We need a small uncrewed boat that maps river banks, bridges and obstacles with a lidar while it runs a planned route. It's for survey crews on rivers, lakes and harbours who now do this from a crewed launch. We'd build about 40 a year. It has to go in a van space 1.9 m long and 450 mm wide, and two people have to get it down a bank, so no more than 30 kg with its payload aboard. It must work in 250 mm of water, survey at 1.5 m/s for five hours, reach 2 m/s when needed, and turn on the spot under a bridge.

The lidar is already chosen: 120 mm across, 110 mm high, 1.5 kg, with four M4 threads on a 98 mm circle and two 4 mm dowel holes 28 mm apart. It should see all the way round over everything on deck. Leave room for a customer's 3 kg box, 180 x 130 x 70 mm. Everything runs from 14.8 V packs, because that's what the crews' chargers take. Aim for IP66 with the boat closed up. It will get knocked, so allow 200 N sideways on whatever sticks out above or below, and make any handle strong enough for the whole loaded boat. If the hull floods it must stay afloat, payload included. Someone at the bank must be able to kill the drives by hand while the computer keeps recording, and if the radio drops out the boat should come home.

We're a small plastics and light-metal workshop. Nobody here does wet laminating, and we can't take on steel moulds for this number.

The designer's answer:

## What the water and the van ask for

The van allows 1,900 x 450 mm; I take 1,700 x 400 mm. The boat is estimated at 23 kg. My sum piece by piece comes nearer 25 kg, so I check flotation at 28 kg with payload. The load cases are 55 N of thrust from each drive, 200 N sideways at lidar, skeg or nozzle, and the loaded boat's weight on the handle: 260 N at 26 kg, which I raise to 280 N for 28 kg.

## Choices that shape the boat

| Choice | Taken | Alternative at the brief's limits | Why it loses |
|---|---|---|---|
| Hull | one, 400 mm wide | two of 150 mm, 150 mm apart | Five packs side by side take 218 mm. They would be split between two hulls, with two hatches and leads across |
| Shell | 3 mm formed ASA, 3.2 kg/m² | folded 2 mm aluminium, 5.4 kg/m² | heavier, and it bends only one way at a time |
| Steering | two fixed thrusters 200 mm apart | one 107 mm propeller of equal disc area, and a rudder | the rudder turns the boat only while the propeller also drives it along |
| Motors | flooded, outside | dry, with shafts through the hull | a rotating seal under water on each shaft |
| Lidar | foredeck, 403 mm from the bow | amidships at the same height | the bow cuts off its view from 12 degrees below level instead of 24 |

## Shells that a vacuum former can make

Hull and deck are formed in hollow tools, which for 40 boats a year can be milled from tooling board: no steel moulds, no wet laminating. The hull's gunwale rolls over into a lip, and the deck's skirt laps it. Elastic polyurethane fills the lap 13 mm high, on a glue line of 2.5 to 5 mm, so neither edge has to be formed accurately.

The hull thins to about 2 mm in the deep V of the bow, where the boat also rests ashore. A 2.5 mm doubler lines stem and forefoot there. It is formed over a raised tool, which leaves it thickest along the keel.

Laser-cut ABS frames, girders and sawn stringers slot and screw into one ladder outside the boat, then go in together.

## Lidar above the satellite dome

The satellite dome's top is 92 mm above the deck. A 74 mm pedestal puts the lidar's window at 104 mm, clear of it. A 200 N knock on the cap's top gives 200 x 0.188 = 38 N m at the deck. The 60 x 80 x 3 mm tube sees about 3 MPa. Two frames stand directly under its front and after walls, so the deck sheet doesn't carry this alone.

Both antennas are low too: the radio's ends 43 mm above the deck, the handset's 20 mm. A whip 147 mm behind the lidar would shade up to 2.4 degrees, and a 200 N knock would bend or break it. On the radio's antenna, 35 mm high on a 40 mm foot, that knock gives 7 N m: 7/0.02 = 350 N in its M12 stem, and 6 x 7,000/(2π x 20 x 3²) = 37 MPa in the aluminium plate. On the handset's, 20 mm high on a 36 mm foot, it gives 4 N m. A 37 mm washer under the deck keeps the ASA to 6 x 4,000/(2π x 18 x 3²) = 24 MPa; it yields at about 40. Sheet thinned to 2.3 mm would reach that, so the formed deck has to be measured there.

## Thrusters without a shaft seal

Each motor bell turns round a potted stator, on a shaft in phenolic bushes that the water lubricates. The propeller is screwed to the bell, so there is no reducer.

- **Motor:** 300 KV gives 0.032 N m/A, so 17 A gives 0.54 N m and 28 A gives 0.9 N m. At 3,800 rpm its back-EMF is 3,800/300 = 12.7 V, which leaves 2.1 V of the 14.8 V for losses.
- **Propeller:** 55 N through the ring between the 41 mm hub and the 76 mm tips takes 161 W ideally, or 0.40 N m at 3,800 rpm. The blades may lose a quarter of the rated torque. A tank test must confirm that.
- **Bearing:** 55 N on about 95 mm² of grooved bush flange is 0.6 MPa.
- **Skeg:** 200 N at the tip, 101 mm below its flange, gives 20 N m and 14 MPa in the 12 mm root. Its tip is 6.5 mm lower than the nozzle, so it touches bottom first.
- **Hull joint:** M6 studs clamp through steel sleeves, so no plastic bears their preload. One 5 mm aluminium frame inside the hull ties both drives together.

The lidar's scanner has its own motor and bearings: 0.02 N m at 20 turns a second.

## Covers that seal without crushing plastic

A 320 mm round plate closes the electronics bay, and a 586 x 336 mm lid the batteries and payload. Both press an 8 mm sponge to 5 mm. At 2 N m an M5 nut pulls 2/(0.2 x 0.005) = 2 kN. ASA creeps under a lasting load like that, so each stud has a steel sleeve. The lid's 10 mm holes leave 1 mm a side round the 8 mm sleeves, so it can grow in the sun.

## Pieces, materials and processes

| Pieces | Material | Process at 40 boats a year | What it asks of the shape |
|---|---|---|---|
| Hull, deck, lid, stem doubler | ASA | vacuum forming, router trim | draft, rounded edges, walls that may thin |
| Frames, girders, risers | ABS | laser cutting | flat, with slots |
| Stringers | ABS | sawn bar | straight and square |
| Pods, cones, nozzles, propellers, skegs | PA12 | nylon powder printing | 0.25 mm a side at seats |
| Shafts | stainless 316 | turning | one bar, one head |
| Motor bases | aluminium 6061-T6, anodised | turning | round seats |
| Bushes | phenolic laminate | turning, milled water ways | plain flanged bush |
| Plates, shelves, stud rings, battery tray | aluminium 5052-H32 | laser cutting; the tray also bent | flat blanks |
| Pedestal, handle bracket | aluminium 6063-T6 | sawn stock | standard sections |
| Pedestal foot; lidar adapter | aluminium 6061-T6 | laser cutting; milling | blind threads in the foot |
| Gaskets, pads | EPDM sponge | cutting | flat |
| Control board | FR4 | etched and populated | 100 x 80 mm, four screw holes |
| Buoyancy blocks | closed-cell foam | sawing | straight sides |

## Power, stop and leads

Four 16 Ah packs feed the drives: 4 x 14.8 x 16 = 947 Wh. A fifth, 237 Wh, feeds the electronics. These draw about 38 W, so it lasts about 6 hours before converter losses.

A deck button and a transistor sit in series with the contactor's coil. Either one cuts both drives, and the computer's supply is separate. When both radio links are lost, the autopilot drives home. The combiner's diodes pass no braking current, so a brake clamp absorbs it.

Motor leads run aft under the side foam, away from the autopilot's compass. Dome and radio antenna leads have loops, so the plate lifts off before they are unplugged. Packs, motor kits, speed controllers, computer, autopilot, radios, contactor, antennas and echo sounder are bought.

## Building and opening it

1. Bond in the doubler; fit the bottom fittings, backing frame and thrusters.
2. Lower in the ladder, then the foam.
3. Fit out the deck and bond it on.
4. Fit the lidar, already screwed to its adapter, with two screws from astern.
5. Lower the power deck and battery tray through the hatch and the electronics shelf through the round opening; plug in, then fit the payload shelf.
6. Close the plate, strap in the packs, close the lid.

The rotor comes out astern once its clip is drawn through a window under the pod. The pedestal's bolts are shut in for good.

## Check against the brief

- **Van space:** met, 1,700 x 400 mm.
- **30 kg loaded:** not shown yet. My sum gives 28 kg, only 2 kg under the limit and without a bow handle; the finished boat has to be weighed, and lightened if it is over.
- **Two people down a bank:** missed. Only the stern has a handle.
- **250 mm of water:** met on estimate, about 190 mm: 75 mm of hull and 115 mm of skeg.
- **1.5 m/s for five hours, and 2 m/s:** to be tested. 947 Wh allows 189 W for five hours.
- **Turning on the spot:** to be tested; the thrusters reverse independently.
- **Lidar fit:** met, on the given threads and dowels.
- **All-round view:** met. The window starts 104 mm above the deck; the dome ends at 92 mm, the radio's antenna at 43 mm and the handset's at 20 mm. What such low antennas cost in radio range has to be tested.
- **Payload box:** met. The pad is 200 x 150 mm, with 83 mm up to the lid.
- **14.8 V:** met.
- **IP66:** to be tested.
- **200 N knocks:** missed at the stop button, 39 mm high on a 29.5 mm collar: 6 x 7,800/(2π x 14.75 x 3²) = 56 MPa in the ASA. The lidar's plug, 22.5 mm high on a 13 mm socket, gives 73 MPa. Both need a bonded aluminium plate under the deck, and the plug a guard. The rest is to be tested. The lidar's tube, the skeg's root and the radio antenna's seat are strong enough by calculation, the handset's if the deck keeps its thickness, but their joints are unproven. So are the dome's screws, at 200 x 0.082 = 16 N m. A hit on the nozzle's lower rim puts about 500 N on each of two M3 inserts in the pod's foot.
- **Handle:** to be tested. 280 N over its bracket's 3,100 mm² bond to the aft bulkhead is 0.09 MPa.
- **Afloat when flooded:** to be tested. 15.9 litres of foam plus the solid parts displace an estimated 30.4 litres against 28 kg, a thin margin.
- **Hand stop and return home:** provided in the circuit; to be tested.

I accept one weak spot: a pack change means eight nuts and fresh tape round and across the lid. Others stay open. The lidar's lead runs loose above the deck and can snag; it has to be led down the pedestal and clipped. The underwater aluminium relies on anodising and jointing compound, with no anode; for salt harbours, thruster plates and motor bases need anodes.

Nor is there a bow handle, so the second person holds the hull, and on a wet bank it can slip and fall on someone's feet. Before release the foredeck needs a handle that bears the whole loaded boat; its fixing has to be worked out, and its weight comes off the thin flotation margin. The model doesn't have this handle yet.

design.py (build123d, millimetres) builds the pieces and their assembly, and ends with product, the parts list, where each made piece names the folder of its shop programs. Its other words: bodies: what moves as one, the first standing still; joins: how the copies of a body hold; joints: a tree, each at 0 in the pose drawn; holds_by: the pair that keeps a setting, or hand, or load; cables: drawn only; order: each copy with the way it comes from, and how far; show: about six seconds of the product at work; in_place: wound, tied or threaded where it sits; yearly: how many are made in a year; spec: the ratings, loads, sizes and flows of such a product; drives: what moves each axis; tools: tool points with their payload; balances: it walks, flies, swims or balances. Part 1 of 3:

FILE: design.py
import functools
import math

from build123d import *


WALL = 3
KEEL_Z = 115  # the flat of the bottom, above the skegs' tips
HULL_DEPTH = 125  # flat of the bottom to the sheer
DECK_HEIGHT = 63  # sheer to the deck's flat
FLOOR_Z = KEEL_Z + WALL
SHEER_Z = KEEL_Z + HULL_DEPTH  # deck's skirt and hull's lip both end here
DECK_Z = SHEER_Z + DECK_HEIGHT
CEILING_Z = DECK_Z - WALL

# The boat's lines, one row a station from the stem round the starboard side to the middle of the transom.
# sheer: x, y and the heading along which insets are measured (0 aft, 90 inboard, 180 forward)
# deck: inset and height of knuckle, ledge root and shoulder; x, y of the flat's edge
# The hull's gunwale is rolled over into a lip, and the deck's skirt laps it like a shoebox's lid, on a glue line of 2.5 to 5 mm, which stays open where both keep the sheet's full thickness
# gunwale, on its underside: inset of the lip's end, of the crest's two edges and of the topside at the sheer; height of the crest
# hull: x, y and depth of the chine
LINES = [
    # sheer            knuckle   ledge     shoulder  deck flat    gunwale                    chine             bottom flat
    ((0, 0, 0),        (1, 17),  (15, 20), (22, 28), (358, 0),    (8.5, 10, 19, 20, 10),     (92, 0, 85),      (270, 0)),
    ((4, 11, 12),      (1, 17),  (15, 20), (22, 28), (359, 16),   (10, 11.5, 20, 21, 10),    (94, 6, 85),      (271, 3)),
    ((14, 20, 23),     (1, 17),  (15, 20), (22, 28), (361, 31),   (10.5, 12, 22, 23, 10),    (100, 11, 85),    (274, 6)),
    ((33, 30, 35),     (2, 18),  (16, 21), (22, 29), (367, 44),   (10, 12, 21, 22, 11),      (113, 18, 85),    (281, 9)),
    ((83, 54, 55),     (3, 19),  (18, 21), (23, 31), (387, 57),   (9, 11.5, 20, 21, 12),     (148, 34, 84),    (302, 14)),
    ((156, 85, 67),    (4, 21),  (19, 23), (24, 34), (415, 69),   (9, 12, 20, 21, 14),       (205, 58, 82),    (340, 21)),
    ((276, 128, 72),   (5, 24),  (20, 26), (25, 38), (460, 93),   (9, 12.5, 21, 22, 15),     (307, 94, 79),    (410, 30)),
    ((400, 162, 77),   (6, 27),  (21, 30), (26, 46), (508, 122),  (9, 13, 21, 23, 15),       (418, 123, 76),   (490, 39)),
    ((475, 177, 80),   (8, 30),  (21, 34), (25, 54), (541, 139),  (9, 13.5, 22, 24, 15),     (486, 136, 75),   (545, 45)),
    ((520, 184, 82),   (10, 35), (19, 40), (24, 59), (564, 149),  (9, 14, 22, 24, 15),       (528, 142, 75),   (580, 49)),
    ((560, 189, 84),   (14, 42), (17, 49), (23, 61), (588, 156),  (9, 14.5, 23, 25, 15),     (566, 147, 75),   (612, 52)),
    ((610, 193, 86),   (9, 29),  (13, 39), (22, 63), (625, 161),  (9, 14.5, 23, 25, 15),     (613, 151, 75),   (652, 57)),
    ((665, 196, 88),   (4, 15),  (8, 24),  (22, 63), (672, 164),  (9, 14.5, 23, 26, 15),     (667, 154, 75),   (698, 62)),
    ((730, 198, 89),   (1, 9),   (6, 16),  (23, 63), (733, 165),  (9, 16, 23, 26, 15),       (731, 157, 76),   (752, 68)),
    ((820, 200, 90),   (0.5, 7), (8, 13),  (24, 63), (820, 166),  (9.5, 19.5, 26, 28, 15),   (820, 160, 77),   (830, 76)),
    ((950, 200, 90),   (0.5, 7), (8, 13),  (24, 63), (950, 166),  (9.5, 19.5, 26, 28, 15),   (950, 160, 80),   (950, 89)),
    ((1120, 200, 90),  (0.5, 7), (8, 13),  (24, 63), (1120, 166), (9.5, 19.5, 26, 28, 15),   (1120, 160, 84),  (1120, 108)),
    ((1280, 200, 90),  (0.5, 7), (8, 13),  (24, 63), (1280, 166), (9.5, 19.5, 26, 28, 15),   (1280, 160, 89),  (1280, 126)),
    ((1400, 200, 90),  (0.5, 7), (8, 13),  (24, 61), (1385, 165), (9.5, 19.5, 26, 28, 15),   (1400, 160, 93),  (1400, 136)),
    ((1500, 198, 92),  (0.5, 7), (8, 13),  (21, 51), (1440, 152), (9.5, 19.5, 26, 28, 15),   (1499, 159, 96),  (1500, 138)),
    ((1590, 195, 93),  (0.5, 7), (8, 13),  (17, 38), (1470, 130), (9.5, 19.5, 26, 27, 15),   (1586, 158, 98),  (1580, 137)),
    ((1640, 192, 98),  (0.5, 7), (8, 13),  (14, 30), (1482, 113), (9.5, 19.5, 26, 27, 15),   (1627, 156, 99),  (1615, 134)),
    ((1668, 186, 115), (0.5, 7), (8, 13),  (13, 26), (1488, 101), (9.5, 19.5, 26, 27, 15),   (1647, 151, 100), (1631, 129)),
    ((1689, 170, 140), (0.5, 7), (8, 13),  (12, 24), (1492, 90),  (9.5, 19.5, 26, 27, 15),   (1660, 140, 100), (1643, 119)),
    ((1698, 145, 168), (0.5, 7), (8, 13),  (12, 24), (1495, 76),  (9.5, 19.5, 26, 27, 15),   (1665, 121, 100), (1648, 103)),
    ((1700, 90, 180),  (0.5, 7), (8, 13),  (12, 25), (1499, 47),  (9.5, 19.5, 26, 27, 15),   (1666, 76, 100),  (1649, 65)),
    ((1700, 0, 180),   (0.5, 7), (8, 13),  (12, 26), (1500, 0),   (9.5, 19.5, 26, 27, 15),   (1666, 0, 100),   (1649, 0)),
]
CAMBER = 0.18  # fullness of the deck between shoulder and flat
DECK_BLENDS = (6, 5, 7)  # how far knuckle, ledge root and shoulder are rounded back
SHOULDER_RUN_OUT = 16  # onto the foredeck
HULL_BLENDS = (4.5, 4.5, 4, 18, 8)  # the crest's two edges, topside at the sheer, chine, edge of the flat
LAP_H = 13  # how high the adhesive fills the lap
DECK_PLAY = 3  # all that hangs under the deck clears the frames by so much or more as it is lowered
FULLNESS, LEDGE_ROOT, CREST = 1.1, range(5, 6), range(1, 7)  # the sheet stays thicker along these lines of deck and hull, where it meets the tool first
# In the bow's deep V the hull thins to about 2 mm. A doubler, formed over a raised tool and so thickest along the keel, lines stem and forefoot up to the girders
DOUBLER_T, DOUBLER_GLUE, DOUBLER_TOP, DOUBLER_END = 2.5, 0.2, -8, 358  # its top edge lies under the sheer

# Clearance holes and sponge gaskets
CLEAR = {3: 3.4, 4: 4.5, 5: 5.5, 6: 6.6}
SPONGE_T, SPONGE_GAP, SPONGE_BACK = 8, 5, 0.4  # covers: free, squeezed as far as the sleeves allow, and the squeeze on its glued side
COVER_SLEEVE_D, COVER_SLEEVE_HOLE = 8, 8.3  # steel sleeves stand on the stud rings and pass through the deck, so that no plastic bears the nuts' preload
SPONGE_BAND, SPONGE_PAD_D = 11, 20  # the softest EPDM sponge, 20 kPa, in a narrow band that widens at the studs, so that the covers hardly bow
SEAL_T, SEAL_GAP, SEAL_STOP_D, SEAL_STOP_HOLE = 2.4, 1.6, 12, 11.6  # dome: free, and squeezed down to M6 washers that its holes grip
COVER_Z = DECK_Z + SPONGE_GAP  # underside of the round plate and of the lid's flange

# Lidar and pedestal
LIDAR_X, LIDAR_D = 403, 120
LIDAR_BASE_H, LIDAR_WINDOW_H, LIDAR_CAP_H = 26, 62, 22
LIDAR_LEAD_Z, LIDAR_GLAND_L = 19, 14
LIDAR_SCREWS = [(49, 0), (0, 49), (-49, 0), (0, -49)]  # the lidar's foot, 4 x M4 on a 98 circle
LIDAR_DOWELS = [(-14, 0), (14, 0)]
POST_L, POST_W, POST_WALL, POST_R, POST_H = 60, 80, 3, 6, 74
POST_BOLTS = [(x, y) for x in (-18, 18) for y in (-28, 28)]
ADAPTER_D, ADAPTER_T, ADAPTER_SPIGOT, ADAPTER_PLAY, ADAPTER_R = 118, 4, 22, 0.5, 5
ADAPTER_POCKET, ADAPTER_POCKET_DEPTH, ADAPTER_POCKETS = (33, 28, 7), 21, [(-6.5, -19), (-6.5, 19)]  # in the spigot, open downward and clear of its threads and dowels
POST_FOOT_T, POST_THREAD, POST_DRILLED = 16, 11, 13.5  # blind, so that no water gets into the hull
POST_SCREW_Y, POST_SCREW_Z = (-16, 16), (POST_FOOT_T / 2, POST_H - 12)  # through the after wall into foot and adapter
WEEP_D, WEEP_Z = 3, POST_FOOT_T + 1.5
DOWEL_D, DOWEL_HOLE, DOWEL_SEAT = 4, 3.98, 8
POST_PAD = (72, POST_W, 3)  # backing plate under the deck
PAD_Z = CEILING_Z - POST_PAD[2]
LIDAR_Z = DECK_Z + POST_H + ADAPTER_T
LIDAR_LEAD_D, LIDAR_SOCKET_AT, LIDAR_SOCKET_HOLE = 6, (787, 100), 10.2  # M8 socket in the deck
SOCKET_FACE, SOCKET_TAIL, ELBOW_H, ELBOW_ARM, ELBOW_TURN = 3, 12, 12.5, 24, 155

# Round plate, dome and radio antenna
PLATE_X, PLATE_D, PLATE_T = 640, 320, 3
PLATE_OPENING = 268  # the shelf lifts out through it
PLATE_STUDS = [(x, y) for x in (-104, 104) for y in (-104, 104)]
PLATE_RING, PLATE_RING_T, PLATE_STUD_L, PLATE_BAND_D = (310, 274), 6, 35, 302  # the thick ring holds the deck's edge up to the gasket between the studs
PLATE_TOP = COVER_Z + PLATE_T
DOME_D, DOME_H, DOME_SIDE_H, DOME_RIBS = 127, 82, 52, 72
DOME_SCREWS = [(x, y) for x in (-30, 30) for y in (-30, 30)]
DOME_HOLE, DOME_SOCKET_L = 20, 18  # TNC socket
DOME_SOCKET_Z = PLATE_TOP + SEAL_GAP - DOME_SOCKET_L
TNC_D, TNC_PITCH, TNC_THREAD, TNC_ENGAGED = 11.11, 0.907, 9, 7  # 7/16-28 UNEF, to IEC 61169-17
DOME_PLUG_D, DOME_PLUG_DROP, DOME_PLUG_ARM = 15, 13, 22  # the lead's angled TNC plug
ANTENNA_AT, ANTENNA_D, ANTENNA_H = (35, 82), 40, 35  # the radio's, 900 MHz, behind the dome and lower than the lidar's window
GLAND_HOLE, GLAND_H = 12.2, 22

# Hatch
LID_X, LID_L, LID_W, LID_R = 1100, 586, 336, 60
LID_FLANGE, LID_HEIGHT, LID_DRAFT, LID_EDGE, LID_ROOT = 20, 25, 14, 7, 3.5
LID_WALL, LID_HOLE, LARGE_WASHER_D = 4, 10, 15  # the sleeves pass through the lid too: only its gasket presses it against the washers, and it can grow and shrink by 2 mm
LID_STUDS = [*((x, y) for x in (-283, 283) for y in (-55, 55)), *((x, y) for x in (-144, 144) for y in (-157.5, 157.5))]
LID_RING_INSET, LID_RING_W, STUD_RING_T, STUD_L, LID_BAND_INSET = 2, 19, 2, 30, 7
COAMING = (530, 280, 36)  # length, width and corner at its foot
COAMING_H, COAMING_BLEND = 8, 10
HATCH_OPENING = (490, 240, 20)
TAPE_T, SEAM_TAPE_LAP, TAPE_BREAK_D, STRAP_W = 0.5, 5, 24, 19  # the seam's tape leaves the flange bare at each stud
LID_STRAPS = [((-274, 76), 18), ((-2, 0), 36.5)]  # a point on each, and its angle to the keel
STRAP_TAIL = ((-244, -152), (72, 40))  # the long one's end runs on round the port bow corner: middle and size of what it covers

# Carrying and towing handle behind the hatch
HANDLE_X, HANDLE_SPAN, HANDLE_H, HANDLE_D, HANDLE_BEND = 1411, 112, 30, 8, 12
HANDLE_FEET = [(0, -HANDLE_SPAN / 2), (0, HANDLE_SPAN / 2)]
HANDLE_ANGLE, HANDLE_BRACKET_L = (40, 25, 3), 150  # an angle under the deck ties it to the aft bulkhead, through a bed of adhesive
LEAD_IN, LEAD_IN_ANGLE = 2.4, 30  # the bevel on the tip of its leg
LEAD_IN_H = LEAD_IN / math.tan(math.radians(LEAD_IN_ANGLE))

# Afterdeck and bottom fittings
STOP_AT, STOP_HOLE, STOP_DEEP, STOP_TRAVEL = (1452, -105), 22.3, 47, 5
SWITCH_AT, SWITCH_HOLE, SWITCH_DEEP = (1478, -62), 19.2, 32
VENT_AT = (1470, 60)
AERIAL_AT, AERIAL_D, AERIAL_H, AERIAL_STEM = (1480, -25), 36, 20, 12  # the handset's, 2.4 GHz
AERIAL_WASHER = (37, 3)  # under the deck, it spreads a knock on the aerial
SOUNDER_AT, SOUNDER_HOLE, SOUNDER_STEM = (PLATE_X, 0), 24.5, 35
DRAIN_AT, DRAIN_HOLE, DRAIN_SPIGOT_D, DRAIN_THREAD = (1625, 0), 18.5, 18, 12  # at the transom's foot and flush with the floor: it empties the boat level on its stand, or with the bow lifted
DRAIN_FLANGE, DRAIN_SCREWS = (48, 28, 5), [(0, -16), (0, 16)]
LEAK_PROBE_AT = (822, 0)

# Frames: half outlines as y, z, inside the shells by a glue line
BULKHEAD_T, FLOOR_T, FLOOR_TOP, LIMBER_R = 5, 12, 160, 8
BOW_BULKHEAD_X, POST_FRAME_X, MID_BULKHEAD_X, AFT_BULKHEAD_X = 371, 430, 799, 1395  # the first two stand under the pedestal's walls
PAD_NOTCH = [(POST_PAD[1] / 2 + DECK_PLAY, z) for z in (CEILING_Z, PAD_Z)]
BOW_BULKHEAD = [(17, FLOOR_Z), (26, 121), (101, 163), (111, 179), (127, 240), (130, 257), (130, 267), (125, 278), (119, 284), (99, 291), (73, 297), (55, 299), (49, CEILING_Z), *PAD_NOTCH]
POST_FRAME = [(26, FLOOR_Z), (33, 121), (114, 164), (124, 179), (140, 240), (143, 257), (143, 270), (139, 283), (134, 288), (108, 295), (68, CEILING_Z), *PAD_NOTCH]
MID_BULKHEAD = [(64, FLOOR_Z), (73, 121), (147, 162), (157, 177), (170, 256), (175, 260), (185, 260), (173, 296), (164, CEILING_Z)]
AFT_BULKHEAD = [(126, FLOOR_Z), (135, 122), (149, 140), (156, 156), (170, 256), (175, 260), (185, 260), (173, 295), (158, CEILING_Z)]
MID_WINDOW = (230, 100, 228)  # width, height, middle
HAND_HOLE = (100, 214, 98, 110)  # y, z, width, height: a hand and a ring spanner reach the thrusters' nuts
FLOOR_X = (PLATE_X - 98, PLATE_X + 98)
FRONT_FLOOR = [(36, FLOOR_Z), (46, 121), (100, 149), (100, FLOOR_TOP)]
REAR_FLOOR = [(57, FLOOR_Z), (67, 121), (110, 144), (110, FLOOR_TOP)]
STRINGER, STRINGER_Y = 20, 55
STRINGER_X = MID_BULKHEAD_X + BULKHEAD_T
STRINGER_L = AFT_BULKHEAD_X - STRINGER_X
STRINGER_LIMBERS = [30 + k * (STRINGER_L - 60) / 3 for k in range(4)]  # the outer bays drain through them to probe and drain
BED_Z = FLOOR_Z + STRINGER
HANDLE_BRACKET_X = AFT_BULKHEAD_X + BULKHEAD_T + DECK_PLAY
INSERT_DEPTH = 12
# Two girders slot through the frames as far as the mid bulkhead, and the stringers are screwed between that and the aft one: all go into the hull as one ladder
GIRDER_Y, GIRDER_X, GIRDER_RISE, SLOT_Z, SLOT_PLAY = 28, (BOW_BULKHEAD_X - 10, STRINGER_X + 10), (130, 7), 142, 0.3  # its forward end rises with the bottom
GIRDER_SLOTS = [*((x + BULKHEAD_T / 2, BULKHEAD_T) for x in (BOW_BULKHEAD_X, POST_FRAME_X, MID_BULKHEAD_X)), *((x, FLOOR_T) for x in FLOOR_X)]
STRINGER_ENDS, STRINGER_HOLE, STRINGER_PILOT, PILOT_DEPTH = [(y, STRINGER / 2) for y in (-STRINGER_Y, STRINGER_Y)], 3.6, 2.8, 16

# Buoyancy blocks keep the boat and its payload afloat when the hull is flooded: length, height, width at the after end, taper a side in degrees
BOW_FOAM, BOW_FOAM_Z = (241, 88, 220, 19), 186
FORE_FOAM, FORE_FOAM_Z = (53, 110, 222, 0), 175
SIDE_FOAM, SIDE_FOAM_Y = (540, 110, 38, 0), 139
SIDE_FOAM_Z = CEILING_Z - STUD_RING_T - SIDE_FOAM[1]
STERN_FOAM, STERN_FOAM_Z = (250, 125, 96, 0), 136
LID_FOAM, LID_FOAM_X = (255, 50, 224, 0), 1080  # under the lid, aft of the payload and above the batteries' leads
LID_FOAM_Z = COVER_Z + LID_HEIGHT - LID_WALL - LID_FOAM[1]

# Batteries
PACK, PACK_PORT_X, PACK_SPACER, PACK_HANDLE = (180, 42, 76), -75, (170, 68, 2), (80, 20, 24)
PACK_PITCH = PACK[1] + PACK_SPACER[2]
TRAY_X, TRAY_L, TRAY_W, TRAY_T, TRAY_BEND, TRAY_RELIEF = 1240, 191, 221, 2, 2, 3  # outside, at the flanges' roots
TRAY_FLANGE, TRAY_FLARE, END_PAD = 26, 15, (200, 18, 5)  # the flanges lean out and lead the packs in, onto sponge at both ends
TRAY_SCREWS = [(x, y) for x in (-78, 78) for y in (-STRINGER_Y, STRINGER_Y)]
TRAY_PAD_T, TRAY_STRAP_X, TRAY_WINDOW = 5, (-55, 55), (30, 14)  # the straps' windows reach so far up the flange and into the floor
TRAY_OPENING = (76, 180, 10)  # in the floor between the straps; the packs bridge it
WEBBING_W, WEBBING_T = 25, 1.2
PACK_Z = BED_Z + TRAY_T + TRAY_PAD_T
PACK_Y = [k * PACK_PITCH for k in range(-2, 3)]  # the port one feeds the electronics

# Electronics shelf and power deck
PANEL_T, EAR_L, EAR_W, EAR_T = 3, 10, 22, 2
UNIT_LEDGE, CUT_OUT_R = 5, 6  # a unit stands on a ledge round a window in its panel, which its case covers
MOUNT_D, MOUNT_H, MOUNT_PLATE, MOUNT_Y = 15, 15, 1.5, 68
MOUNTS = [(x, y) for x in FLOOR_X for y in (-MOUNT_Y, MOUNT_Y)]
SHELF_D, SHELF_HOLE = PLATE_OPENING - 6, 20
SHELF_Z = FLOOR_TOP + MOUNT_H
POWER_DECK_X, POWER_DECK_L, POWER_DECK_W = 1000, 280, 208
POWER_DECK_NOTCH = (80, 32)  # both after corners, beside the fuse block
POWER_DECK_SCREWS = [(x, y) for x in (-28, 131) for y in (-STRINGER_Y, STRINGER_Y)]
BOARD_AT, BOARD_L, BOARD_W, BOARD_T, STANDOFF_H = (915, -46), 100, 80, 1.6, 10
BOARD_HOLES = [(x, y) for x in (-45, 45) for y in (-35, 35)]
BOARD_Z = BED_Z + PANEL_T + STANDOFF_H
# Connectors: what is sold, the nose's length, width and depth, and the grip's height. Latches and contacts are left out
PLUGS = {
    "Battery": ("XT90 plug, two-pole, 45 A", 9, 20, 9, 18),
    "Fused": ("XT90 plug, two-pole, with a holder for a mini blade fuse in its plus pole", 9, 20, 9, 36),
    "Power": ("XT60 plug, two-pole, 30 A", 7, 14, 7, 14),
    "Motor": ("screw-terminal plug, three-pole, 7.62 pitch, 41 A", 10, 23, 10, 18),
    "Supply": ("Micro-Fit 3.0 plug, two-pole, 5 A", 4, 7, 7, 7),
    "Signal": ("JST GH plug, six-pole, 1 A", 4, 9, 4, 3),
    "Network": ("RJ45 plug with boot", 8, 11.7, 12, 18),
    "Host": ("USB-A plug", 4.5, 12, 9, 20),
    "Device": ("USB-C plug", 2.4, 8.3, 6.5, 16),
    "Antenna": ("SMA plug, 50 ohm", 6.35, 6.35, 5, 14),
    "Aerial": ("reverse SMA plug, 50 ohm", 6.35, 6.35, 5, 14),
    "Sensor": ("circular cable plug M8 A, 8 pins, straight", 8, 8, 6, 25),
}
FUSE, FUSE_HOLDER, FUSE_SEAT, FUSE_Z = (16.3, 10.9, 3.8), (20, 23, 18), 12, 27  # ISO 8820-3 type F; the holder's splash cap is left out
SCREWED = {"Antenna": 0.7, "Aerial": 0.7, "Sensor": 1}  # the round ones' pitch; their turning nut is drawn as a threaded nose
# The board's JST sockets. Only those that do the same job are alike, so that no lead fits where it would do harm
SERIES = {"PH": (2, 5.9, 4.5, 6, 2), "XH": (2.5, 7.4, 5.8, 7, 2.8), "VH": (3.96, 7.9, 8.5, 11, 5.5)}  # pitch; length with two poles, width and height; the plug's grip
HEADERS = {"Inlet": ("VH", 2), "Main": ("VH", 3), "Coil": ("VH", 4), "Probe": ("PH", 2), "Branch": ("PH", 3), "Outlet": ("XH", 2), "Pulse": ("XH", 3), "Handset": ("XH", 4), "Loop": ("XH", 5), "Monitor": ("XH", 6), "Pilot": ("XH", 7)}
BOARD_PLUGS = {"computer": (-33, 33, 0, "Outlet"), "lidar": (-21, 33, 0, "Branch"), "network": (-9, 33, 0, "Branch"), "switch": (9, 32, 0, "Main"), "battery": (29, 32, 0, "Inlet"),  # x, y, turn, socket
               "starboard": (44, 14, 90, "Pulse"), "port": (44, -4, 90, "Pulse"), "autopilot": (-44, -12, 90, "Pilot"),
               "receiver": (-32, -33, 0, "Handset"), "leak": (-19, -33, 0, "Probe"), "monitor": (-4, -33, 0, "Monitor"), "stop": (14, -33, 0, "Loop"), "coil": (32, -32, 0, "Coil")}
PLUG_GRIP, HEADER_WALL = 0.02, 0.8  # a side, by which a nose is larger than its socket
LUG_T, LUG_H, LUG_REACH, TERMINAL_THREAD = 1.5, 14, 10, 8
# Cased units: length, width, height, and their sockets or M5 terminals. Each is a plain case with two ears and its sockets on top
CASES = {
    "Computer": ((110, 100, 45), {"supply": (40, -36, "Supply"), "network": (40, 36, "Network"), "satellite": (40, 12, "Host"), "autopilot": (40, -12, "Host"), "sounder": (18, 36, "Host")}),
    "Network switch": ((80, 56, 24), {"computer": (-20, 0, "Network"), "lidar": (25, 15, "Network"), "supply": (25, -12, "Supply")}),
    "Lidar box": ((70, 50, 28), {"network": (-24, 0, "Network"), "supply": (0, -12, "Supply"), "lidar": (22, 12, "Sensor"), "time": (22, -4, "Signal")}),
    "Satellite receiver": ((60, 40, 18), {"antenna": (-8, -8, "Antenna"), "computer": (22, -10, "Device"), "lidar": (-18, 11, "Signal"), "autopilot": (18, 11, "Signal")}),
    "Autopilot": ((76, 44, 18), {"computer": (-20, -12, "Device"), "radio": (0, 12, "Signal"), "board": (30, -10, "Signal"), "satellite": (30, 12, "Signal")}),
    "Radio": ((50, 30, 14), {"antenna": (-15, 0, "Aerial"), "autopilot": (15, 0, "Signal")}),
    "Handset receiver": ((40, 26, 14), {"board": (-12, 0, "Signal"), "aerial": (12, 0, "Aerial")}),
    "Contactor": ((44, 50, 46), {"in": (2, -13, "Lug"), "out": (2, 13, "Lug")}),
    "Fuse block": ((50, 140, 30), {**{k: (13, 26 * k - 65, "Battery") for k in range(1, 5)}, "in": (-2, -13, "Lug"), "out": (-2, 13, "Lug"), "port": (-12, -39, "Power"), "starboard": (-12, 39, "Power"), "clamp": (-12, 58, "Power"), "monitor": (-12, -57, "Signal")}),
    "Brake clamp": ((64, 40, 24), {"supply": (22, 0, "Power")}),
    "Speed controller": ((58, 30, 16), {"supply": (-18, 0, "Power"), "signal": (0, 0, "Signal"), "motor": (18, 0, "Motor")}),
}
ON_SHELF = {"Computer-1": (640, -62), "Network switch-1": (572, 30), "Lidar box-1": (605, 85), "Satellite receiver-1": (690.5, 70), "Autopilot-1": (708, 24), "Radio-1": (731.5, -15)}
ON_POWER_DECK = {"Handset receiver-1": (900, 28), "Contactor-1": (1005, 0), "Fuse block-1": (1085, 0), "Speed controller-1": (1013, -72), "Speed controller-2": (1013, 72), "Brake clamp-1": (915, 68)}
ON_WINDOWS = {copy: at for copy, at in ON_POWER_DECK.items() if not copy.startswith(("Speed controller", "Brake clamp"))}  # these two kinds cool through the power deck, and have no window
COIL_LEAD_X = -14  # where it leaves the contactor's case
# Clips hold the motor leads under the side foam, the leads of stop button and main switch along the port block, and the aerial's along the starboard one
CLIP_RISE, MOTOR_RUN_Y, MOTOR_CLIP_X, DECK_RUN_Z, DECK_CLIP_X = 4.5, 130, (1180, 1320), (212, 232), (1090, 1135)
SIDE_FOAM_FACE = SIDE_FOAM[2] / 2 - SIDE_FOAM_Y

# Payload shelf, on pillars over the power deck and under the hatch
PAYLOAD_X, PAYLOAD_SHELF, PAYLOAD_PAD, PILLAR_H, PILLAR_FLATS = 970, (210, 208, 2), (200, 150, 3), 100, 10
PILLARS = [(x, y) for x in (-75, 75) for y in (-97, 97)]
PAYLOAD_STRAP_X, PAYLOAD_SLOT_Y, PAYLOAD_SLOT = (-45, 45), 82, (32, 5)
PAYLOAD_Z = BED_Z + PANEL_T + PILLAR_H
PAYLOAD_SEAT = PAYLOAD_Z + PAYLOAD_SHELF[2]

# Thrusters: x from the stator's seat along the shaft
THRUSTER_X, THRUSTER_Y, THRUSTER_DROP = 1562, 100, 52
SHOE_X, SHOE_L, SHOE_W, SHOE_T, BACKING_T = -70, 184, 54, 6, 5  # the plate that carries thruster and skeg
SHOE_STUDS = [(x, y) for x in (-148, -70, 8) for y in (-14, 14)]
SHOE_SEAL_T, SHOE_GAP = 3, 2  # its gasket, free and squeezed
SLEEVE_D, SLEEVE_HOLE, SLEEVE_GRIP = 10, 10.5, 9.6  # sleeves take the studs' preload through gasket, hull and riser, metal to metal
RISER_T, CROSSBAR_W, CROSSBAR_BACK = 5, 30, 8  # one frame inside the hull ties both drives together; it stands on two risers and back from the limber hole, so that the bilge water runs under its crossbars
BACKING_Z = FLOOR_Z + RISER_T
SHOE_Z = KEEL_Z - SHOE_GAP - SHOE_T
AXIS_Z = SHOE_Z - THRUSTER_DROP
LEAD_X, LEAD_Z, LEAD_BEND, LEAD_WAY, LEAD_HOLE, GLAND_TAIL_HOLE = -30, 11.5, 20, 8, 7, 13
FOOT, COLLAR_D = (44, 24, 8), 12  # the collar locates the foot and lines the plate's hole
FOOT_SCREWS = [(LEAD_X + x, y) for x in (-16, 16) for y in (-7, 7)]
SKEG_T, SKEG_ROOT, SKEG_TIP, SKEG_FLANGE = 12, (-145, -79), (-108, -80), (76, 42, 6)
SKEG_X = sum(SKEG_ROOT) / 2
SKEG_SCREWS = [(SKEG_X + x, y) for x in (-19, 19) for y in (-14, 14)]
POD_D, POD_FRONT, NOSE_L, NOSE_SEAT, WATER_HOLE = 42, -48, 26, -54, 3
CLIP_WINDOW = (9, 13)  # under the pod: with the clip drawn out through it, the rotor pulls out astern
SINTER_PLAY = 0.25  # a side, at every seat of a sintered piece
BASE_T, SPIGOT_D, SPIGOT_L, TUBE_D, TUBE_L, BASE_SCREW_R = 10, 15, 2, 13.96, 26, 15
BUSH_SEAT, BUSH_D, BUSH_BORE, BUSH_L, BUSH_FLANGE_D, BUSH_FLANGE_T = 10, 10.08, 6.15, 10, 14, 2  # pressed in and wet, the bore closes to 6.02
WATER_WAY, WATER_WAY_R, GROOVE_DEPTH = 2.5, 2.4, 0.8  # three run along each bush's bore and out across its thrust face
STATOR_D, STATOR_BORE, STATOR_L = 29, 14, 24
END_FLOAT, BELL_D, BELL_BORE, BELL_END, BELL_SCREW_R, BELL_LIP = 0.25, 36, 29.6, 7, 11, 2.5
BELL_X = TUBE_L + BUSH_FLANGE_T + END_FLOAT
BELL_FACE = BELL_X + BELL_END
THRUST_WASHER_X = -BASE_T - SPIGOT_L - BUSH_FLANGE_T - END_FLOAT
CLIP_X = THRUST_WASHER_X - 1.6
JOURNAL_D, SHAFT_SEAT_D, SHAFT_HEAD_D, SHAFT_HEAD_T, SHAFT_NOSE, GROOVE_D, GROOVE_W = 5.95, 6.03, 9, 2, -20, 5, 0.75  # the seat is knurled; groove for DIN 6799-5
PROP_D, PROP_PITCH, PROP_BLADES, HUB_D, HUB_FRONT, HUB_END, BLADE_X = 76, 76, 3, 41, 3, 5, 22
BLADE = [(13, 22, 3.6), (22, 27, 3), (31, 33, 2.2), (39, 36, 1.6)]  # radius, chord, thickness
TAIL_X, TAIL_L, TAIL_SEAT, TAIL_SPIGOT_D = BELL_FACE + HUB_END, 38, 5, 14
NOZZLE_BORE, NOZZLE_D, NOZZLE_END, ARM_R, ARM_L = 79, 97, 50, 44.5, 16
THIRDS, QUARTERS = (30, 150, 270), (45, 135, 225, 315)
FLUSH_HOLES = (90, 210, 330)  # water runs in at the nose, through both bushes, and out through bell, hub and tail cone

UP = Vector(0, 0, 1)
BOTTOM = (Align.CENTER, Align.CENTER, Align.MIN)
TOP = (Align.CENTER, Align.CENTER, Align.MAX)


def inboard(station, inset, z):
    x, y, heading = station
    return Vector(x + inset * math.cos(math.radians(heading)), y - inset * math.sin(math.radians(heading)), z)


def blended(corners, blends, run_out=0):
    """A section through its corners as (point, direction): the start, then three for each rounded corner. The last may run out further."""
    section = [(corners[0], (corners[1] - corners[0]).normalized())]
    for a, b, c, blend in zip(corners, corners[1:], corners[2:], blends):
        u, v = (b - a).normalized(), (c - b).normalized()
        back = min(blend, 0.45 * (b - a).length, 0.45 * (c - b).length if c != corners[-1] else blend)
        ahead = max(back, min(run_out, (c - b).length / 3)) if c == corners[-1] else back
        section += [(b - u * back, u), (b + (v * ahead - u * back) / 4, (u * back + v * ahead).normalized()), (b + v * ahead, v)]
    return section


def deck_section(row):
    """Skirt, ledge, riser and camber, with z = 0 at the rim."""
    station, knuckle, ledge, shoulder, flat = row[:5]
    corners = [inboard(station, *p) for p in ((0, 0), knuckle, ledge, shoulder)]
    edge = Vector(*flat, DECK_HEIGHT)
    section = blended([*corners, edge + UP * (edge - corners[-1]).Z], DECK_BLENDS, SHOULDER_RUN_OUT)
    run = edge - section[-1][0]
    return [*section, (edge - run / 2 + UP * (run.Z * CAMBER), run.normalized()), (edge, Vector(run.X, run.Y, 0).normalized())]


def hull_section(row):
    """Lip, crest, topside, chine and bottom, with z = 0 at the sheer."""
    station, (*insets, crest), (x, y, depth), flat = row[0], *row[5:]
    gunwale = [inboard(station, inset, z) for inset, z in zip(insets, (0, crest, crest, 0))]
    chine, edge = Vector(x, y, -depth), Vector(*flat, -HULL_DEPTH)
    return blended([*gunwale, chine, edge, edge + Vector(edge.X - chine.X, edge.Y - chine.Y, 0)], HULL_BLENDS)


def slopes(points, steps):
    """The run of a line at each station; it crosses the centre plane square."""
    inner = [((c - b) * (h / k) + (b - a) * (k / h)) / (h + k) for a, b, c, h, k in zip(points, points[1:], points[2:], steps, steps[1:])]
    return [Vector(0, points[1].Y / steps[0], 0), *inner, Vector(0, -points[-2].Y / steps[-1], 0)]


@functools.cache
def lines_of(section, wall=0):
    """The starboard half of each line of a shell, as one cubic from station to station; with a wall, those of its inner side."""
    steps, lines = [math.dist(a[0][:2], b[0][:2]) for a, b in zip(LINES, LINES[1:])], []
    for line in zip(*map(section, LINES)):
        points, ways = zip(*line)
        thick = wall * FULLNESS if len(lines) in (LEDGE_ROOT if section is deck_section else CREST) else wall
        points = [p + run.cross(way).normalized() * thick for p, way, run in zip(points, ways, slopes(points, steps))]
        if not lines:  # skirt and lip are trimmed level
            points = [p - way * (p.Z / way.Z) for p, way in zip(points, ways)]
        runs = slopes(points, steps)
        lines.append([[a, a + u * (step / 3), b - v * (step / 3), b] for a, b, u, v, step in zip(points, points[1:], runs, runs[1:], steps)])
    return lines


def strip(*lines):
    """The surface lofted through two or three lines, on both sides of the boat."""
    if len(lines) == 3:
        lines = lines[0], [[2 * m - (a + b) / 2 for a, m, b in zip(*spans)] for spans in zip(*lines)], lines[2]
    side = [Face.make_bezier_surface(list(spans)) for spans in zip(*lines)]
    return [*side, *(face.mirror(Plane.XZ) for face in side)]


def edges_of(line):
    return [Edge.make_bezier(*span) for span in line]


def flat_face(*lines):
    outline, *holes = (Wire([*half, *(edge.mirror(Plane.XZ) for edge in half)]) for half in map(edges_of, lines))
    return Face(outline, holes)


def deck_skin(wall=0):
    r = lines_of(deck_section, wall)
    return [*(face for a, b in ((0, 1), (1, 3), (3, 4), (4, 6), (6, 7), (7, 9), (9, 11)) for face in strip(*r[a:b + 1])), flat_face(r[-1])]


def hull_skin(wall=0):
    """From the end of the lip over the gunwale and down to the flat of the bottom."""
    r = lines_of(hull_section, -wall)
    return [*(face for k in range(0, len(r) - 1, 3) for face in (*strip(*r[k:k + 2]), *strip(*r[k + 1:k + 4]))), flat_face(r[-1])]


def closed(faces):
    solid = Solid(Shell(faces))
    return solid if solid.volume > 0 else Solid(solid.wrapped.Reversed())


def shifted(points, x, y=0):
    return [(x + u, y + v) for u, v in points]


def around(radius, angles):
    return [(radius * math.cos(math.radians(a)), radius * math.sin(math.radians(a))) for a in angles]


def kind_of(copy):
    return copy.rpartition("-")[0]


def ear_screws(units):
    return [(x + side * (CASES[kind_of(copy)][0][0] + EAR_L) / 2, y) for copy, (x, y) in units.items() for side in (-1, 1)]


DRIVE_AT = [(THRUSTER_X, -THRUSTER_Y), (THRUSTER_X, THRUSTER_Y)]
HULL_HOLES = [*((p, SLEEVE_HOLE) for at in DRIVE_AT for p in shifted(SHOE_STUDS, *at)), *(((x + LEAD_X, y), GLAND_TAIL_HOLE) for x, y in DRIVE_AT), (SOUNDER_AT, SOUNDER_HOLE),
              (DRAIN_AT, DRAIN_HOLE), *((p, CLEAR[4]) for p in shifted(DRAIN_SCREWS, *DRAIN_AT))]
DECK_STUDS = [*shifted(PLATE_STUDS, PLATE_X), *shifted(LID_STUDS, LID_X)]
DECK_HOLES = [*((p, COVER_SLEEVE_HOLE) for p in DECK_STUDS), *((p, CLEAR[5]) for p in (*shifted(POST_BOLTS, LIDAR_X), *shifted(HANDLE_FEET, HANDLE_X))),
              (STOP_AT, STOP_HOLE), (SWITCH_AT, SWITCH_HOLE), (VENT_AT, GLAND_HOLE), (AERIAL_AT, GLAND_HOLE), (LIDAR_SOCKET_AT, LIDAR_SOCKET_HOLE)]
BED_SCREWS = [*shifted(POWER_DECK_SCREWS, POWER_DECK_X), *shifted(TRAY_SCREWS, TRAY_X)]
HANDLE_BRACKET_HOLES = shifted(HANDLE_FEET, HANDLE_X - HANDLE_BRACKET_X)
STRINGER_INSERTS = sorted({x - STRINGER_X for x, _ in BED_SCREWS})
SHELF_TAPS = shifted(ear_screws(ON_SHELF), -PLATE_X)
POWER_DECK_TAPS = shifted([*ear_screws(ON_POWER_DECK), *shifted(BOARD_HOLES, *BOARD_AT)], -POWER_DECK_X)


# Shells

def make_hull():
    shell = closed([*hull_skin(), flat_face(lines_of(hull_section, -WALL)[0], lines_of(hull_section)[0]), *hull_skin(WALL)])
    with BuildPart() as hull:
        add(shell)
        with BuildSketch(Plane.XY.offset(-HULL_DEPTH - 1)):
            for at, d in HULL_HOLES:
                with Locations(at):
                    Circle(d / 2)
        extrude(amount=WALL + 2, mode=Mode.SUBTRACT)
    return hull.part


def hull_lining(wall, z):
    """The hull's lines from a height down, so far inside its outer skin: the level rim, and the skin below it."""
    sheer, *r = lines_of(hull_section, -wall)[9:]
    rim = [[p + (q - p) * ((z - p.Z) / (q.Z - p.Z)) for p, q in zip(*spans)] for spans in zip(sheer, r[0])]
    return rim, [*strip(rim, r[0]), *strip(*r[:3]), *strip(*r[2:4]), *strip(*r[3:]), flat_face(r[-1])]


def make_stem_doubler():
    (outer_rim, outer), (inner_rim, inner) = (hull_lining(WALL + DOUBLER_GLUE + t, DOUBLER_TOP) for t in (0, DOUBLER_T))
    lining = closed([*outer, flat_face(outer_rim, inner_rim), *inner])
    with BuildPart() as doubler:
        add(lining)
        split(bisect_by=Plane.YZ.offset(DOUBLER_END), keep=Keep.BOTTOM)
    return doubler.part


def deck_form(wall=0):
    """The deck with its coaming as one solid; with a wall, the room under it."""
    lofted = closed([*deck_skin(wall), flat_face(lines_of(deck_section, wall)[0])])
    length, width, corner = COAMING
    inset, top = wall * math.tan(math.radians(22.5)), DECK_HEIGHT - wall
    with BuildPart() as form:
        add(lofted)
        with BuildSketch(Plane.XY.offset(top)):
            with Locations((LID_X, 0)):
                RectangleRounded(length - 2 * inset, width - 2 * inset, corner - inset)
        extrude(amount=COAMING_H, taper=45)
        crown = form.faces().filter_by(Plane.XY).sort_by(Axis.Z)
        fillet(crown[-2].inner_wires()[0].edges(), COAMING_BLEND + wall)
        fillet(form.faces().filter_by(Plane.XY).sort_by(Axis.Z)[-1].edges(), COAMING_BLEND - wall)
    return form.part


def make_deck():
    outer, inner = (deck_form(wall).faces().sort_by(Axis.Z)[1:] for wall in (0, WALL))
    shell = closed([*outer, flat_face(lines_of(deck_section)[0], lines_of(deck_section, WALL)[0]), *inner])
    with BuildPart() as deck:
        add(shell)
        with BuildSketch(Plane.XY.offset(DECK_HEIGHT - WALL - 1)):
            with Locations((LID_X, 0)):
                RectangleRounded(*HATCH_OPENING)
            for at, d in (((PLATE_X, 0), PLATE_OPENING), *DECK_HOLES):
                with Locations(at):
                    Circle(d / 2)
        extrude(amount=COAMING_H + WALL + 2, mode=Mode.SUBTRACT)
    return deck.part


def lip_line(z, wall=0):
    """Where the slope of the hull's lip, run on, reaches a height."""
    end, above = lines_of(hull_section, -wall)[:2]
    return [[p + (q - p) * (z / q.Z) for p, q in zip(*spans)] for spans in zip(end, above)]


def make_seam_adhesive():
    """What fills the lap between the deck's skirt and the hull's lip."""
    room = closed([*deck_skin(WALL), flat_face(lines_of(deck_section, WALL)[0])])
    low, high = lip_line(-1, WALL), lip_line(LAP_H + 1, WALL)
    lip = closed([flat_face(low), *strip(low, high), flat_face(high)])
    with BuildPart() as bead:
        add(room)
        split(bisect_by=Plane.XY.offset(LAP_H), keep=Keep.BOTTOM)
        add(lip, mode=Mode.SUBTRACT)
    return bead.part


def lid_outline(inset=0):
    with BuildSketch() as outline:
        RectangleRounded(LID_L - 2 * inset, LID_W - 2 * inset, LID_R - inset)
    return outline.sketch


def lid_form(grow=0, margin=10):
    """The lid's outer side on a base plate, grown by so much."""
    lean = math.radians(LID_DRAFT)
    inset = LID_FLANGE + (LID_WALL + grow) * math.tan(lean) - grow / math.cos(lean)
    foot, base = lid_outline(inset), lid_outline(-margin)
    with BuildPart() as form:
        extrude(base.moved(Location((0, 0, LID_WALL + grow))), amount=-10)
        extrude(foot.moved(Location((0, 0, LID_WALL + grow))), amount=LID_HEIGHT - LID_WALL, taper=LID_DRAFT)
        fillet(form.faces().filter_by(Plane.XY).sort_by(Axis.Z)[1].inner_wires()[0].edges(), LID_ROOT - grow)
        fillet(form.faces().sort_by(Axis.Z)[-1].edges(), LID_EDGE + grow)
    return form.part


def make_hatch_lid():
    outer, room, outline = lid_form(), lid_form(-LID_WALL, 12), lid_outline()
    with BuildPart() as lid:
        extrude(outline, amount=LID_HEIGHT + 1)
        add(outer, mode=Mode.INTERSECT)
        add(room, mode=Mode.SUBTRACT)
        with Locations(*LID_STUDS):
            Cylinder(LID_HOLE / 2, 4 * LID_WALL, mode=Mode.SUBTRACT)
    return lid.part


def edge_tape(under, lap):
    """Tape round the flange's edge, from the deck up and so far onto the flange, over what lies under it."""
    outer, inner, opening = lid_outline(-under - TAPE_T), lid_outline(-under), lid_outline(lap)
    with BuildPart() as tape:
        extrude(outer, amount=SPONGE_GAP + LID_WALL + under + TAPE_T)
        extrude(inner, amount=SPONGE_GAP + LID_WALL + under, mode=Mode.SUBTRACT)
        extrude(opening, amount=LID_HEIGHT, mode=Mode.SUBTRACT)
    return tape.part


def lid_strap(through, angle, tail=None):
    """Across the lid, and at both ends down over the seam's tape."""
    outer, lid, outline = lid_form(TAPE_T), lid_form(0, 12), lid_outline(SEAM_TAPE_LAP + 1)
    edge = edge_tape(TAPE_T, SEAM_TAPE_LAP + 2).moved(Location((0, 0, -SPONGE_GAP)))
    band = Pos(*through) * Rectangle(2 * LID_L, STRAP_W, rotation=angle)
    with BuildPart() as ends:
        with BuildSketch():
            add(band)
            if tail:
                with Locations(tail[0]):
                    Rectangle(*tail[1])
        extrude(amount=LID_HEIGHT, both=True)
        add(edge, mode=Mode.INTERSECT)
    with BuildPart() as strap:
        with BuildSketch():
            add(band)
            add(outline, mode=Mode.INTERSECT)
        extrude(amount=LID_HEIGHT + 1)
        add(outer, mode=Mode.INTERSECT)
        add(lid, mode=Mode.SUBTRACT)
        add(ends.part)
    return strap.part


def make_short_lid_strap():
    return lid_strap(*LID_STRAPS[0])


def make_long_lid_strap():
    return lid_strap(*LID_STRAPS[1], STRAP_TAIL)


def make_seam_tape():
    band = edge_tape(0, SEAM_TAPE_LAP)
    with BuildPart() as tape:
        add(band)
        with Locations(*((x, y, SPONGE_GAP + LID_WALL) for x, y in LID_STUDS)):
            Cylinder(TAPE_BREAK_D / 2, 2 * TAPE_T, align=BOTTOM, mode=Mode.SUBTRACT)
    return tape.part


# Rings, gaskets and plates

def pierced(outline, thickness, *holes):
    """A flat piece with holes as (diameter, places)."""
    with BuildPart() as piece:
        with BuildSketch():
            add(outline)
            for d, places in holes:
                with Locations(*places):
                    Circle(d / 2, mode=Mode.SUBTRACT)
        extrude(amount=thickness)
    return piece.part


def lid_ring(inset, width):
    return lid_outline(inset) - lid_outline(inset + width)


def cover_gasket(band, studs, outline):
    with BuildSketch() as padded:
        add(band)
        with Locations(*studs):
            Circle(SPONGE_PAD_D / 2)
        add(outline, mode=Mode.INTERSECT)
    return pierced(padded.sketch, SPONGE_T, (COVER_SLEEVE_D, studs))


def make_hatch_gasket():
    return cover_gasket(lid_ring(LID_BAND_INSET, SPONGE_BAND), LID_STUDS, lid_outline(1))


def make_hatch_stud_ring():
    return pierced(lid_ring(LID_RING_INSET, LID_RING_W), STUD_RING_T, (5, LID_STUDS))


def make_plate_gasket():
    return cover_gasket(Circle(PLATE_BAND_D / 2) - Circle(PLATE_BAND_D / 2 - SPONGE_BAND), PLATE_STUDS, Circle(PLATE_D / 2))


def make_plate_stud_ring():
    return pierced(Circle(PLATE_RING[0] / 2), PLATE_RING_T, (PLATE_RING[1], [(0, 0)]), (5, PLATE_STUDS))


def make_round_plate():
    return pierced(Circle(PLATE_D / 2), PLATE_T, (CLEAR[5], PLATE_STUDS), (CLEAR[4], DOME_SCREWS), (DOME_HOLE, [(0, 0)]), (GLAND_HOLE, [ANTENNA_AT]))


def make_dome_gasket():
    return pierced(Circle(DOME_D / 2 - 0.5), SEAL_T, (DOME_HOLE, [(0, 0)]), (SEAL_STOP_HOLE, DOME_SCREWS))


def make_pedestal():
    with BuildPart() as post:
        with BuildSketch():
            RectangleRounded(POST_L, POST_W, POST_R)
            RectangleRounded(POST_L - 2 * POST_WALL, POST_W - 2 * POST_WALL, POST_R - POST_WALL, mode=Mode.SUBTRACT)
        extrude(amount=POST_H)
        axial_holes(0, POST_L / 2, CLEAR[5], [(y, z) for y in POST_SCREW_Y for z in POST_SCREW_Z])
        axial_holes(0, POST_L / 2, WEEP_D, [(0, WEEP_Z)])
    return post.part


def post_spigot():
    """What goes into the pedestal; it lies against the after wall, to which it is screwed."""
    return Pos(ADAPTER_PLAY / 2, 0) * RectangleRounded(POST_L - 2 * POST_WALL - ADAPTER_PLAY, POST_W - 2 * POST_WALL - ADAPTER_PLAY, ADAPTER_R)


def post_threads(z):
    wall = POST_L / 2 - POST_WALL
    for d, depth in ((5, POST_THREAD), (4.2, POST_DRILLED)):
        axial_holes(wall - depth, wall, d, [(y, z) for y in POST_SCREW_Y])


def make_pedestal_foot():
    outline = post_spigot()
    with BuildPart() as foot:
        extrude(outline, amount=POST_FOOT_T)
        with Locations(*POST_BOLTS):
            Cylinder(5 / 2, POST_THREAD, align=BOTTOM, mode=Mode.SUBTRACT)
            Cylinder(4.2 / 2, POST_DRILLED, align=BOTTOM, mode=Mode.SUBTRACT)
        post_threads(POST_SCREW_Z[0])
    return foot.part


def make_pedestal_backing_plate():
    return pierced(RectangleRounded(*POST_PAD[:2], 8), POST_PAD[2], (CLEAR[5], POST_BOLTS))


def make_handle_bracket():
    """Lies on its wider leg, with the heel along Y."""
    width, depth, wall = HANDLE_ANGLE
    with BuildPart() as bracket:
        with BuildSketch(Plane.XZ):
            Polygon((0, 0), (width, 0), (width, wall), (wall, wall), (wall, depth), (LEAD_IN, depth), (0, depth - LEAD_IN_H), align=None)
        extrude(amount=HANDLE_BRACKET_L / 2, both=True)
        with Locations(*HANDLE_BRACKET_HOLES):
            Hole(CLEAR[5] / 2)
    return bracket.part


def make_bracket_adhesive():
    """What fills the gap between the aft bulkhead and the handle bracket's leg."""
    with BuildPart() as bed:
        Box(DECK_PLAY, HANDLE_BRACKET_L, HANDLE_ANGLE[1] - LEAD_IN_H, align=(Align.MAX, Align.CENTER, Align.MAX))
    return bed.part

def make_lidar_adapter():
    """z = 0 is the face that lies on the pedestal."""
    spigot = post_spigot()
    with BuildPart() as adapter:
        Cylinder(ADAPTER_D / 2, ADAPTER_T, align=BOTTOM)
        extrude(spigot, amount=-ADAPTER_SPIGOT)
        chamfer(adapter.faces().sort_by(Axis.Z)[0].edges(), 0.8)
        with BuildSketch(Plane.XY.offset(-ADAPTER_SPIGOT)):
            with Locations(*ADAPTER_POCKETS):
                RectangleRounded(*ADAPTER_POCKET)
        extrude(amount=ADAPTER_POCKET_DEPTH, mode=Mode.SUBTRACT)
        post_threads(POST_SCREW_Z[1] - POST_H)
        with Locations(*((x, y, ADAPTER_T) for x, y in LIDAR_DOWELS)):
            Cylinder(DOWEL_HOLE / 2, DOWEL_SEAT, align=TOP, mode=Mode.SUBTRACT)
            Cylinder(3.8 / 2, DOWEL_SEAT + 1.5, align=TOP, mode=Mode.SUBTRACT)
        with Locations(Plane.XY.reverse()), Locations(*LIDAR_SCREWS):
            CounterSinkHole(CLEAR[4] / 2, 2.24 * 4 / 2, counter_sink_angle=90)
    return adapter.part


# Frames, with y along their own x and the height above the floor along their own y

def frame_outline(half, slotted=True):
    with BuildSketch() as outline:
        Polygon(*((y, z - FLOOR_Z) for y, z in half), *((-y, z - FLOOR_Z) for y, z in half[::-1]), align=None)
        if slotted:
            with Locations((-GIRDER_Y, 0), (GIRDER_Y, 0)):
                Rectangle(BULKHEAD_T + SLOT_PLAY, 2 * (SLOT_Z - FLOOR_Z), mode=Mode.SUBTRACT)
    return outline.sketch


def make_bow_bulkhead():
    return pierced(frame_outline(BOW_BULKHEAD), BULKHEAD_T)


def make_pedestal_frame():
    return pierced(frame_outline(POST_FRAME), BULKHEAD_T, (LIMBER_R, [(0, 0)]))


def make_mid_bulkhead():
    window = Pos(0, MID_WINDOW[2] - FLOOR_Z) * RectangleRounded(*MID_WINDOW[:2], 20)
    return pierced(frame_outline(MID_BULKHEAD) - window, BULKHEAD_T, (2 * LIMBER_R, [(0, 0)]), (STRINGER_HOLE, STRINGER_ENDS))


def make_aft_bulkhead():
    y, z, width, height = HAND_HOLE
    windows = [Pos(side * y, z - FLOOR_Z) * RectangleRounded(width, height, 30) for side in (-1, 1)]
    return pierced(frame_outline(AFT_BULKHEAD, slotted=False) - windows, BULKHEAD_T, (2 * LIMBER_R, [(0, 0)]), (STRINGER_HOLE, STRINGER_ENDS))


def floor_frame(half):
    plate = pierced(frame_outline(half), FLOOR_T, (2 * LIMBER_R, [(0, 0)]))
    with BuildPart() as frame:
        add(plate)
        with Locations(*(Location((y, FLOOR_TOP - FLOOR_Z, FLOOR_T / 2), (-90, 0, 0)) for y in (-MOUNT_Y, MOUNT_Y))):
            Hole(5 / 2, INSERT_DEPTH)
    return frame.part


def make_front_floor():
    return floor_frame(FRONT_FLOOR)


def make_rear_floor():
    return floor_frame(REAR_FLOOR)


def make_stringer():
    with BuildPart() as stringer:
        Box(STRINGER_L, STRINGER, STRINGER, align=(Align.MIN, Align.CENTER, Align.MIN))
        with Locations(*((x, 0, STRINGER) for x in STRINGER_INSERTS)):
            Hole(5 / 2, INSERT_DEPTH)
        for x in (0, STRINGER_L - PILOT_DEPTH):
            axial_holes(x, x + PILOT_DEPTH, STRINGER_PILOT, [(0, STRINGER / 2)])
        with BuildSketch(Plane.XZ):
            with Locations(*((x, 0) for x in STRINGER_LIMBERS)):
                Circle(LIMBER_R)
        extrude(amount=STRINGER, both=True, mode=Mode.SUBTRACT)
    return stringer.part


def make_girder():
    """With the boat's x along its own."""
    (front, back), (run, rise), top = GIRDER_X, GIRDER_RISE, FLOOR_TOP - FLOOR_Z
    with BuildSketch() as outline:
        Polygon((front, rise), (front + run, 0), (back, 0), (back, top), (front, top), align=None)
        for x, thickness in GIRDER_SLOTS:
            with Locations((x, top)):
                Rectangle(thickness + SLOT_PLAY, 2 * (FLOOR_TOP - SLOT_Z), mode=Mode.SUBTRACT)
    return pierced(outline.sketch, BULKHEAD_T, (2 * LIMBER_R, [(x - 20, 0) for x in (*FLOOR_X, MID_BULKHEAD_X)]))


def foam_block(length, height, width, taper):
    with BuildPart() as block:
        with BuildSketch():
            front = width / 2 - length * math.tan(math.radians(taper))
            Polygon((0, -front), (length, -width / 2), (length, width / 2), (0, front), align=None)
        extrude(amount=height)
    return block.part


def make_bow_foam():
    return foam_block(*BOW_FOAM)


def make_fore_foam():
    return foam_block(*FORE_FOAM)


def make_side_foam():
    return foam_block(*SIDE_FOAM)


def make_stern_foam():
    return foam_block(*STERN_FOAM)


def make_lid_foam():
    return foam_block(*LID_FOAM)


# Carriers of the batteries and the electronics

def on_flange(span, along, inside=0):
    """A point of the tray's section: so far up a flange from its root, and so far in from its outer side."""
    flare = math.radians(TRAY_FLARE)
    return span / 2 + along * math.sin(flare) - inside * math.cos(flare), along * math.cos(flare) + inside * math.sin(flare)


TRAY_HALF_BEND = math.tan(math.radians(90 - TRAY_FLARE) / 2)
TRAY_SETBACK = (TRAY_BEND + TRAY_T) * TRAY_HALF_BEND


def make_battery_tray():
    with BuildPart() as tray:
        for plane, span, length in ((Plane.YZ, TRAY_W, TRAY_L), (Plane.XZ, TRAY_L, TRAY_W)):
            half = [on_flange(span, *p) for p in ((0, 0), (TRAY_FLANGE, 0), (TRAY_FLANGE, TRAY_T), (TRAY_T * TRAY_HALF_BEND, TRAY_T))]
            with BuildSketch(plane) as channel:
                Polygon(*half, *((-y, z) for y, z in half[::-1]), align=None)
                fillet(channel.vertices().filter_by_position(Axis.Y, TRAY_T - 0.1, TRAY_T + 0.1), TRAY_BEND)
                fillet(channel.vertices().group_by(Axis.Y)[0], TRAY_BEND + TRAY_T)
            extrude(amount=length / 2 - TRAY_SETBACK - TRAY_RELIEF, both=True)
        with Locations(*TRAY_SCREWS):
            Hole(CLEAR[4] / 2)
        with BuildSketch():
            RectangleRounded(*TRAY_OPENING)
        extrude(amount=TRAY_T, mode=Mode.SUBTRACT)
        width, reach = TRAY_WINDOW
        window = [(TRAY_W / 2 - reach, 0), on_flange(TRAY_W, 0), on_flange(TRAY_W, reach), on_flange(TRAY_W, reach, TRAY_T), (TRAY_W / 2 - reach, TRAY_T)]
        with BuildSketch(*(Plane.YZ.offset(x) for x in TRAY_STRAP_X)):
            Polygon(*window, align=None)
            Polygon(*((-y, z) for y, z in window[::-1]), align=None)
        extrude(amount=width / 2, both=True, mode=Mode.SUBTRACT)
    return tray.part


def make_tray_pad():
    return pierced(RectangleRounded(PACK[0] + 4, 5 * PACK_PITCH - 6, 6), TRAY_PAD_T, (10, TRAY_SCREWS))


def make_end_pad():
    return pierced(RectangleRounded(*END_PAD[:2], 3), END_PAD[2])


def make_pack_spacer():
    return pierced(RectangleRounded(*PACK_SPACER[:2], 6), PACK_SPACER[2])


def strap_loop(half):
    """Webbing round half an outline of y, z and its mirror image."""
    with BuildPart() as strap:
        with BuildSketch(Plane.YZ):
            loop = Polygon(*half, *((-y, z) for y, z in half[::-1]), align=None)
            offset(amount=WEBBING_T)
            add(loop, mode=Mode.SUBTRACT)
        extrude(amount=WEBBING_W / 2, both=True)
    return strap.part


def make_battery_strap():
    """A loop along the tray's floor, out through its windows and over the packs; z = 0 is the tray's underside."""
    side, top, low = PACK_Y[-1] + PACK[1] / 2, PACK_Z - BED_Z + PACK[2], TRAY_T + WEBBING_T
    return strap_loop([(TRAY_W / 2 - 3, low), on_flange(TRAY_W, 8), on_flange(TRAY_W, TRAY_FLANGE), (side, top - 2), (side - 2, top)])


def make_payload_shelf():
    slots = [Pos(x, side * PAYLOAD_SLOT_Y) * SlotOverall(*PAYLOAD_SLOT) for x in PAYLOAD_STRAP_X for side in (-1, 1)]
    return pierced(RectangleRounded(*PAYLOAD_SHELF[:2], 8) - slots, PAYLOAD_SHELF[2], (CLEAR[4], PILLARS))


def make_payload_pad():
    return pierced(RectangleRounded(*PAYLOAD_PAD[:2], 6), PAYLOAD_PAD[2])


def make_payload_strap():
    """Closed on the empty shelf, whose underside is z = 0."""
    edge, seat = PAYLOAD_SLOT_Y - PAYLOAD_SLOT[1] / 2, PAYLOAD_SHELF[2]
    return strap_loop([(edge, 0), (edge, seat), (PAYLOAD_PAD[1] / 2, seat + PAYLOAD_PAD[2])])


def unit_windows(units, panel_x):
    with BuildSketch() as windows:
        for copy, (x, y) in units.items():
            length, width, _ = CASES[kind_of(copy)][0]
            with Locations((x - panel_x, y)):
                RectangleRounded(length - 2 * UNIT_LEDGE, width - 2 * UNIT_LEDGE, CUT_OUT_R)
    return windows.sketch


def make_electronics_shelf():
    return pierced(Circle(SHELF_D / 2) - unit_windows(ON_SHELF, PLATE_X), PANEL_T, (CLEAR[4], shifted(MOUNTS, -PLATE_X)), (3, SHELF_TAPS), (SHELF_HOLE, [(0, 0)]))


def make_power_deck():
    windows = unit_windows(ON_WINDOWS, POWER_DECK_X)
    with BuildSketch() as outline:
        Rectangle(POWER_DECK_L, POWER_DECK_W)
        with Locations(*((POWER_DECK_L / 2, side * POWER_DECK_W / 2) for side in (-1, 1))):
            Rectangle(*(2 * size for size in POWER_DECK_NOTCH), mode=Mode.SUBTRACT)
        fillet(outline.vertices(), 12)
        add(windows, mode=Mode.SUBTRACT)
    return pierced(outline.sketch, PANEL_T, (CLEAR[4], [*POWER_DECK_SCREWS, *shifted(PILLARS, PAYLOAD_X - POWER_DECK_X)]), (3, POWER_DECK_TAPS))


def make_control_board():
    """Of the holes for the parts' pins, only those of the VH sockets are drawn"""
    rows = [(x, y, HEADERS[kind][1]) for x, y, _, kind in BOARD_PLUGS.values() if HEADERS[kind][0] == "VH"]
    pins = [(x + SERIES["VH"][0] * (k - (poles - 1) / 2), y) for x, y, poles in rows for k in range(poles)]
    return pierced(Rectangle(BOARD_L, BOARD_W), BOARD_T, (3.2, BOARD_HOLES), (1.7, pins))


# Thruster and skeg, about the shaft's axis X

def shoe_outline():
    return Pos(SHOE_X, 0) * RectangleRounded(SHOE_L, SHOE_W, 8)
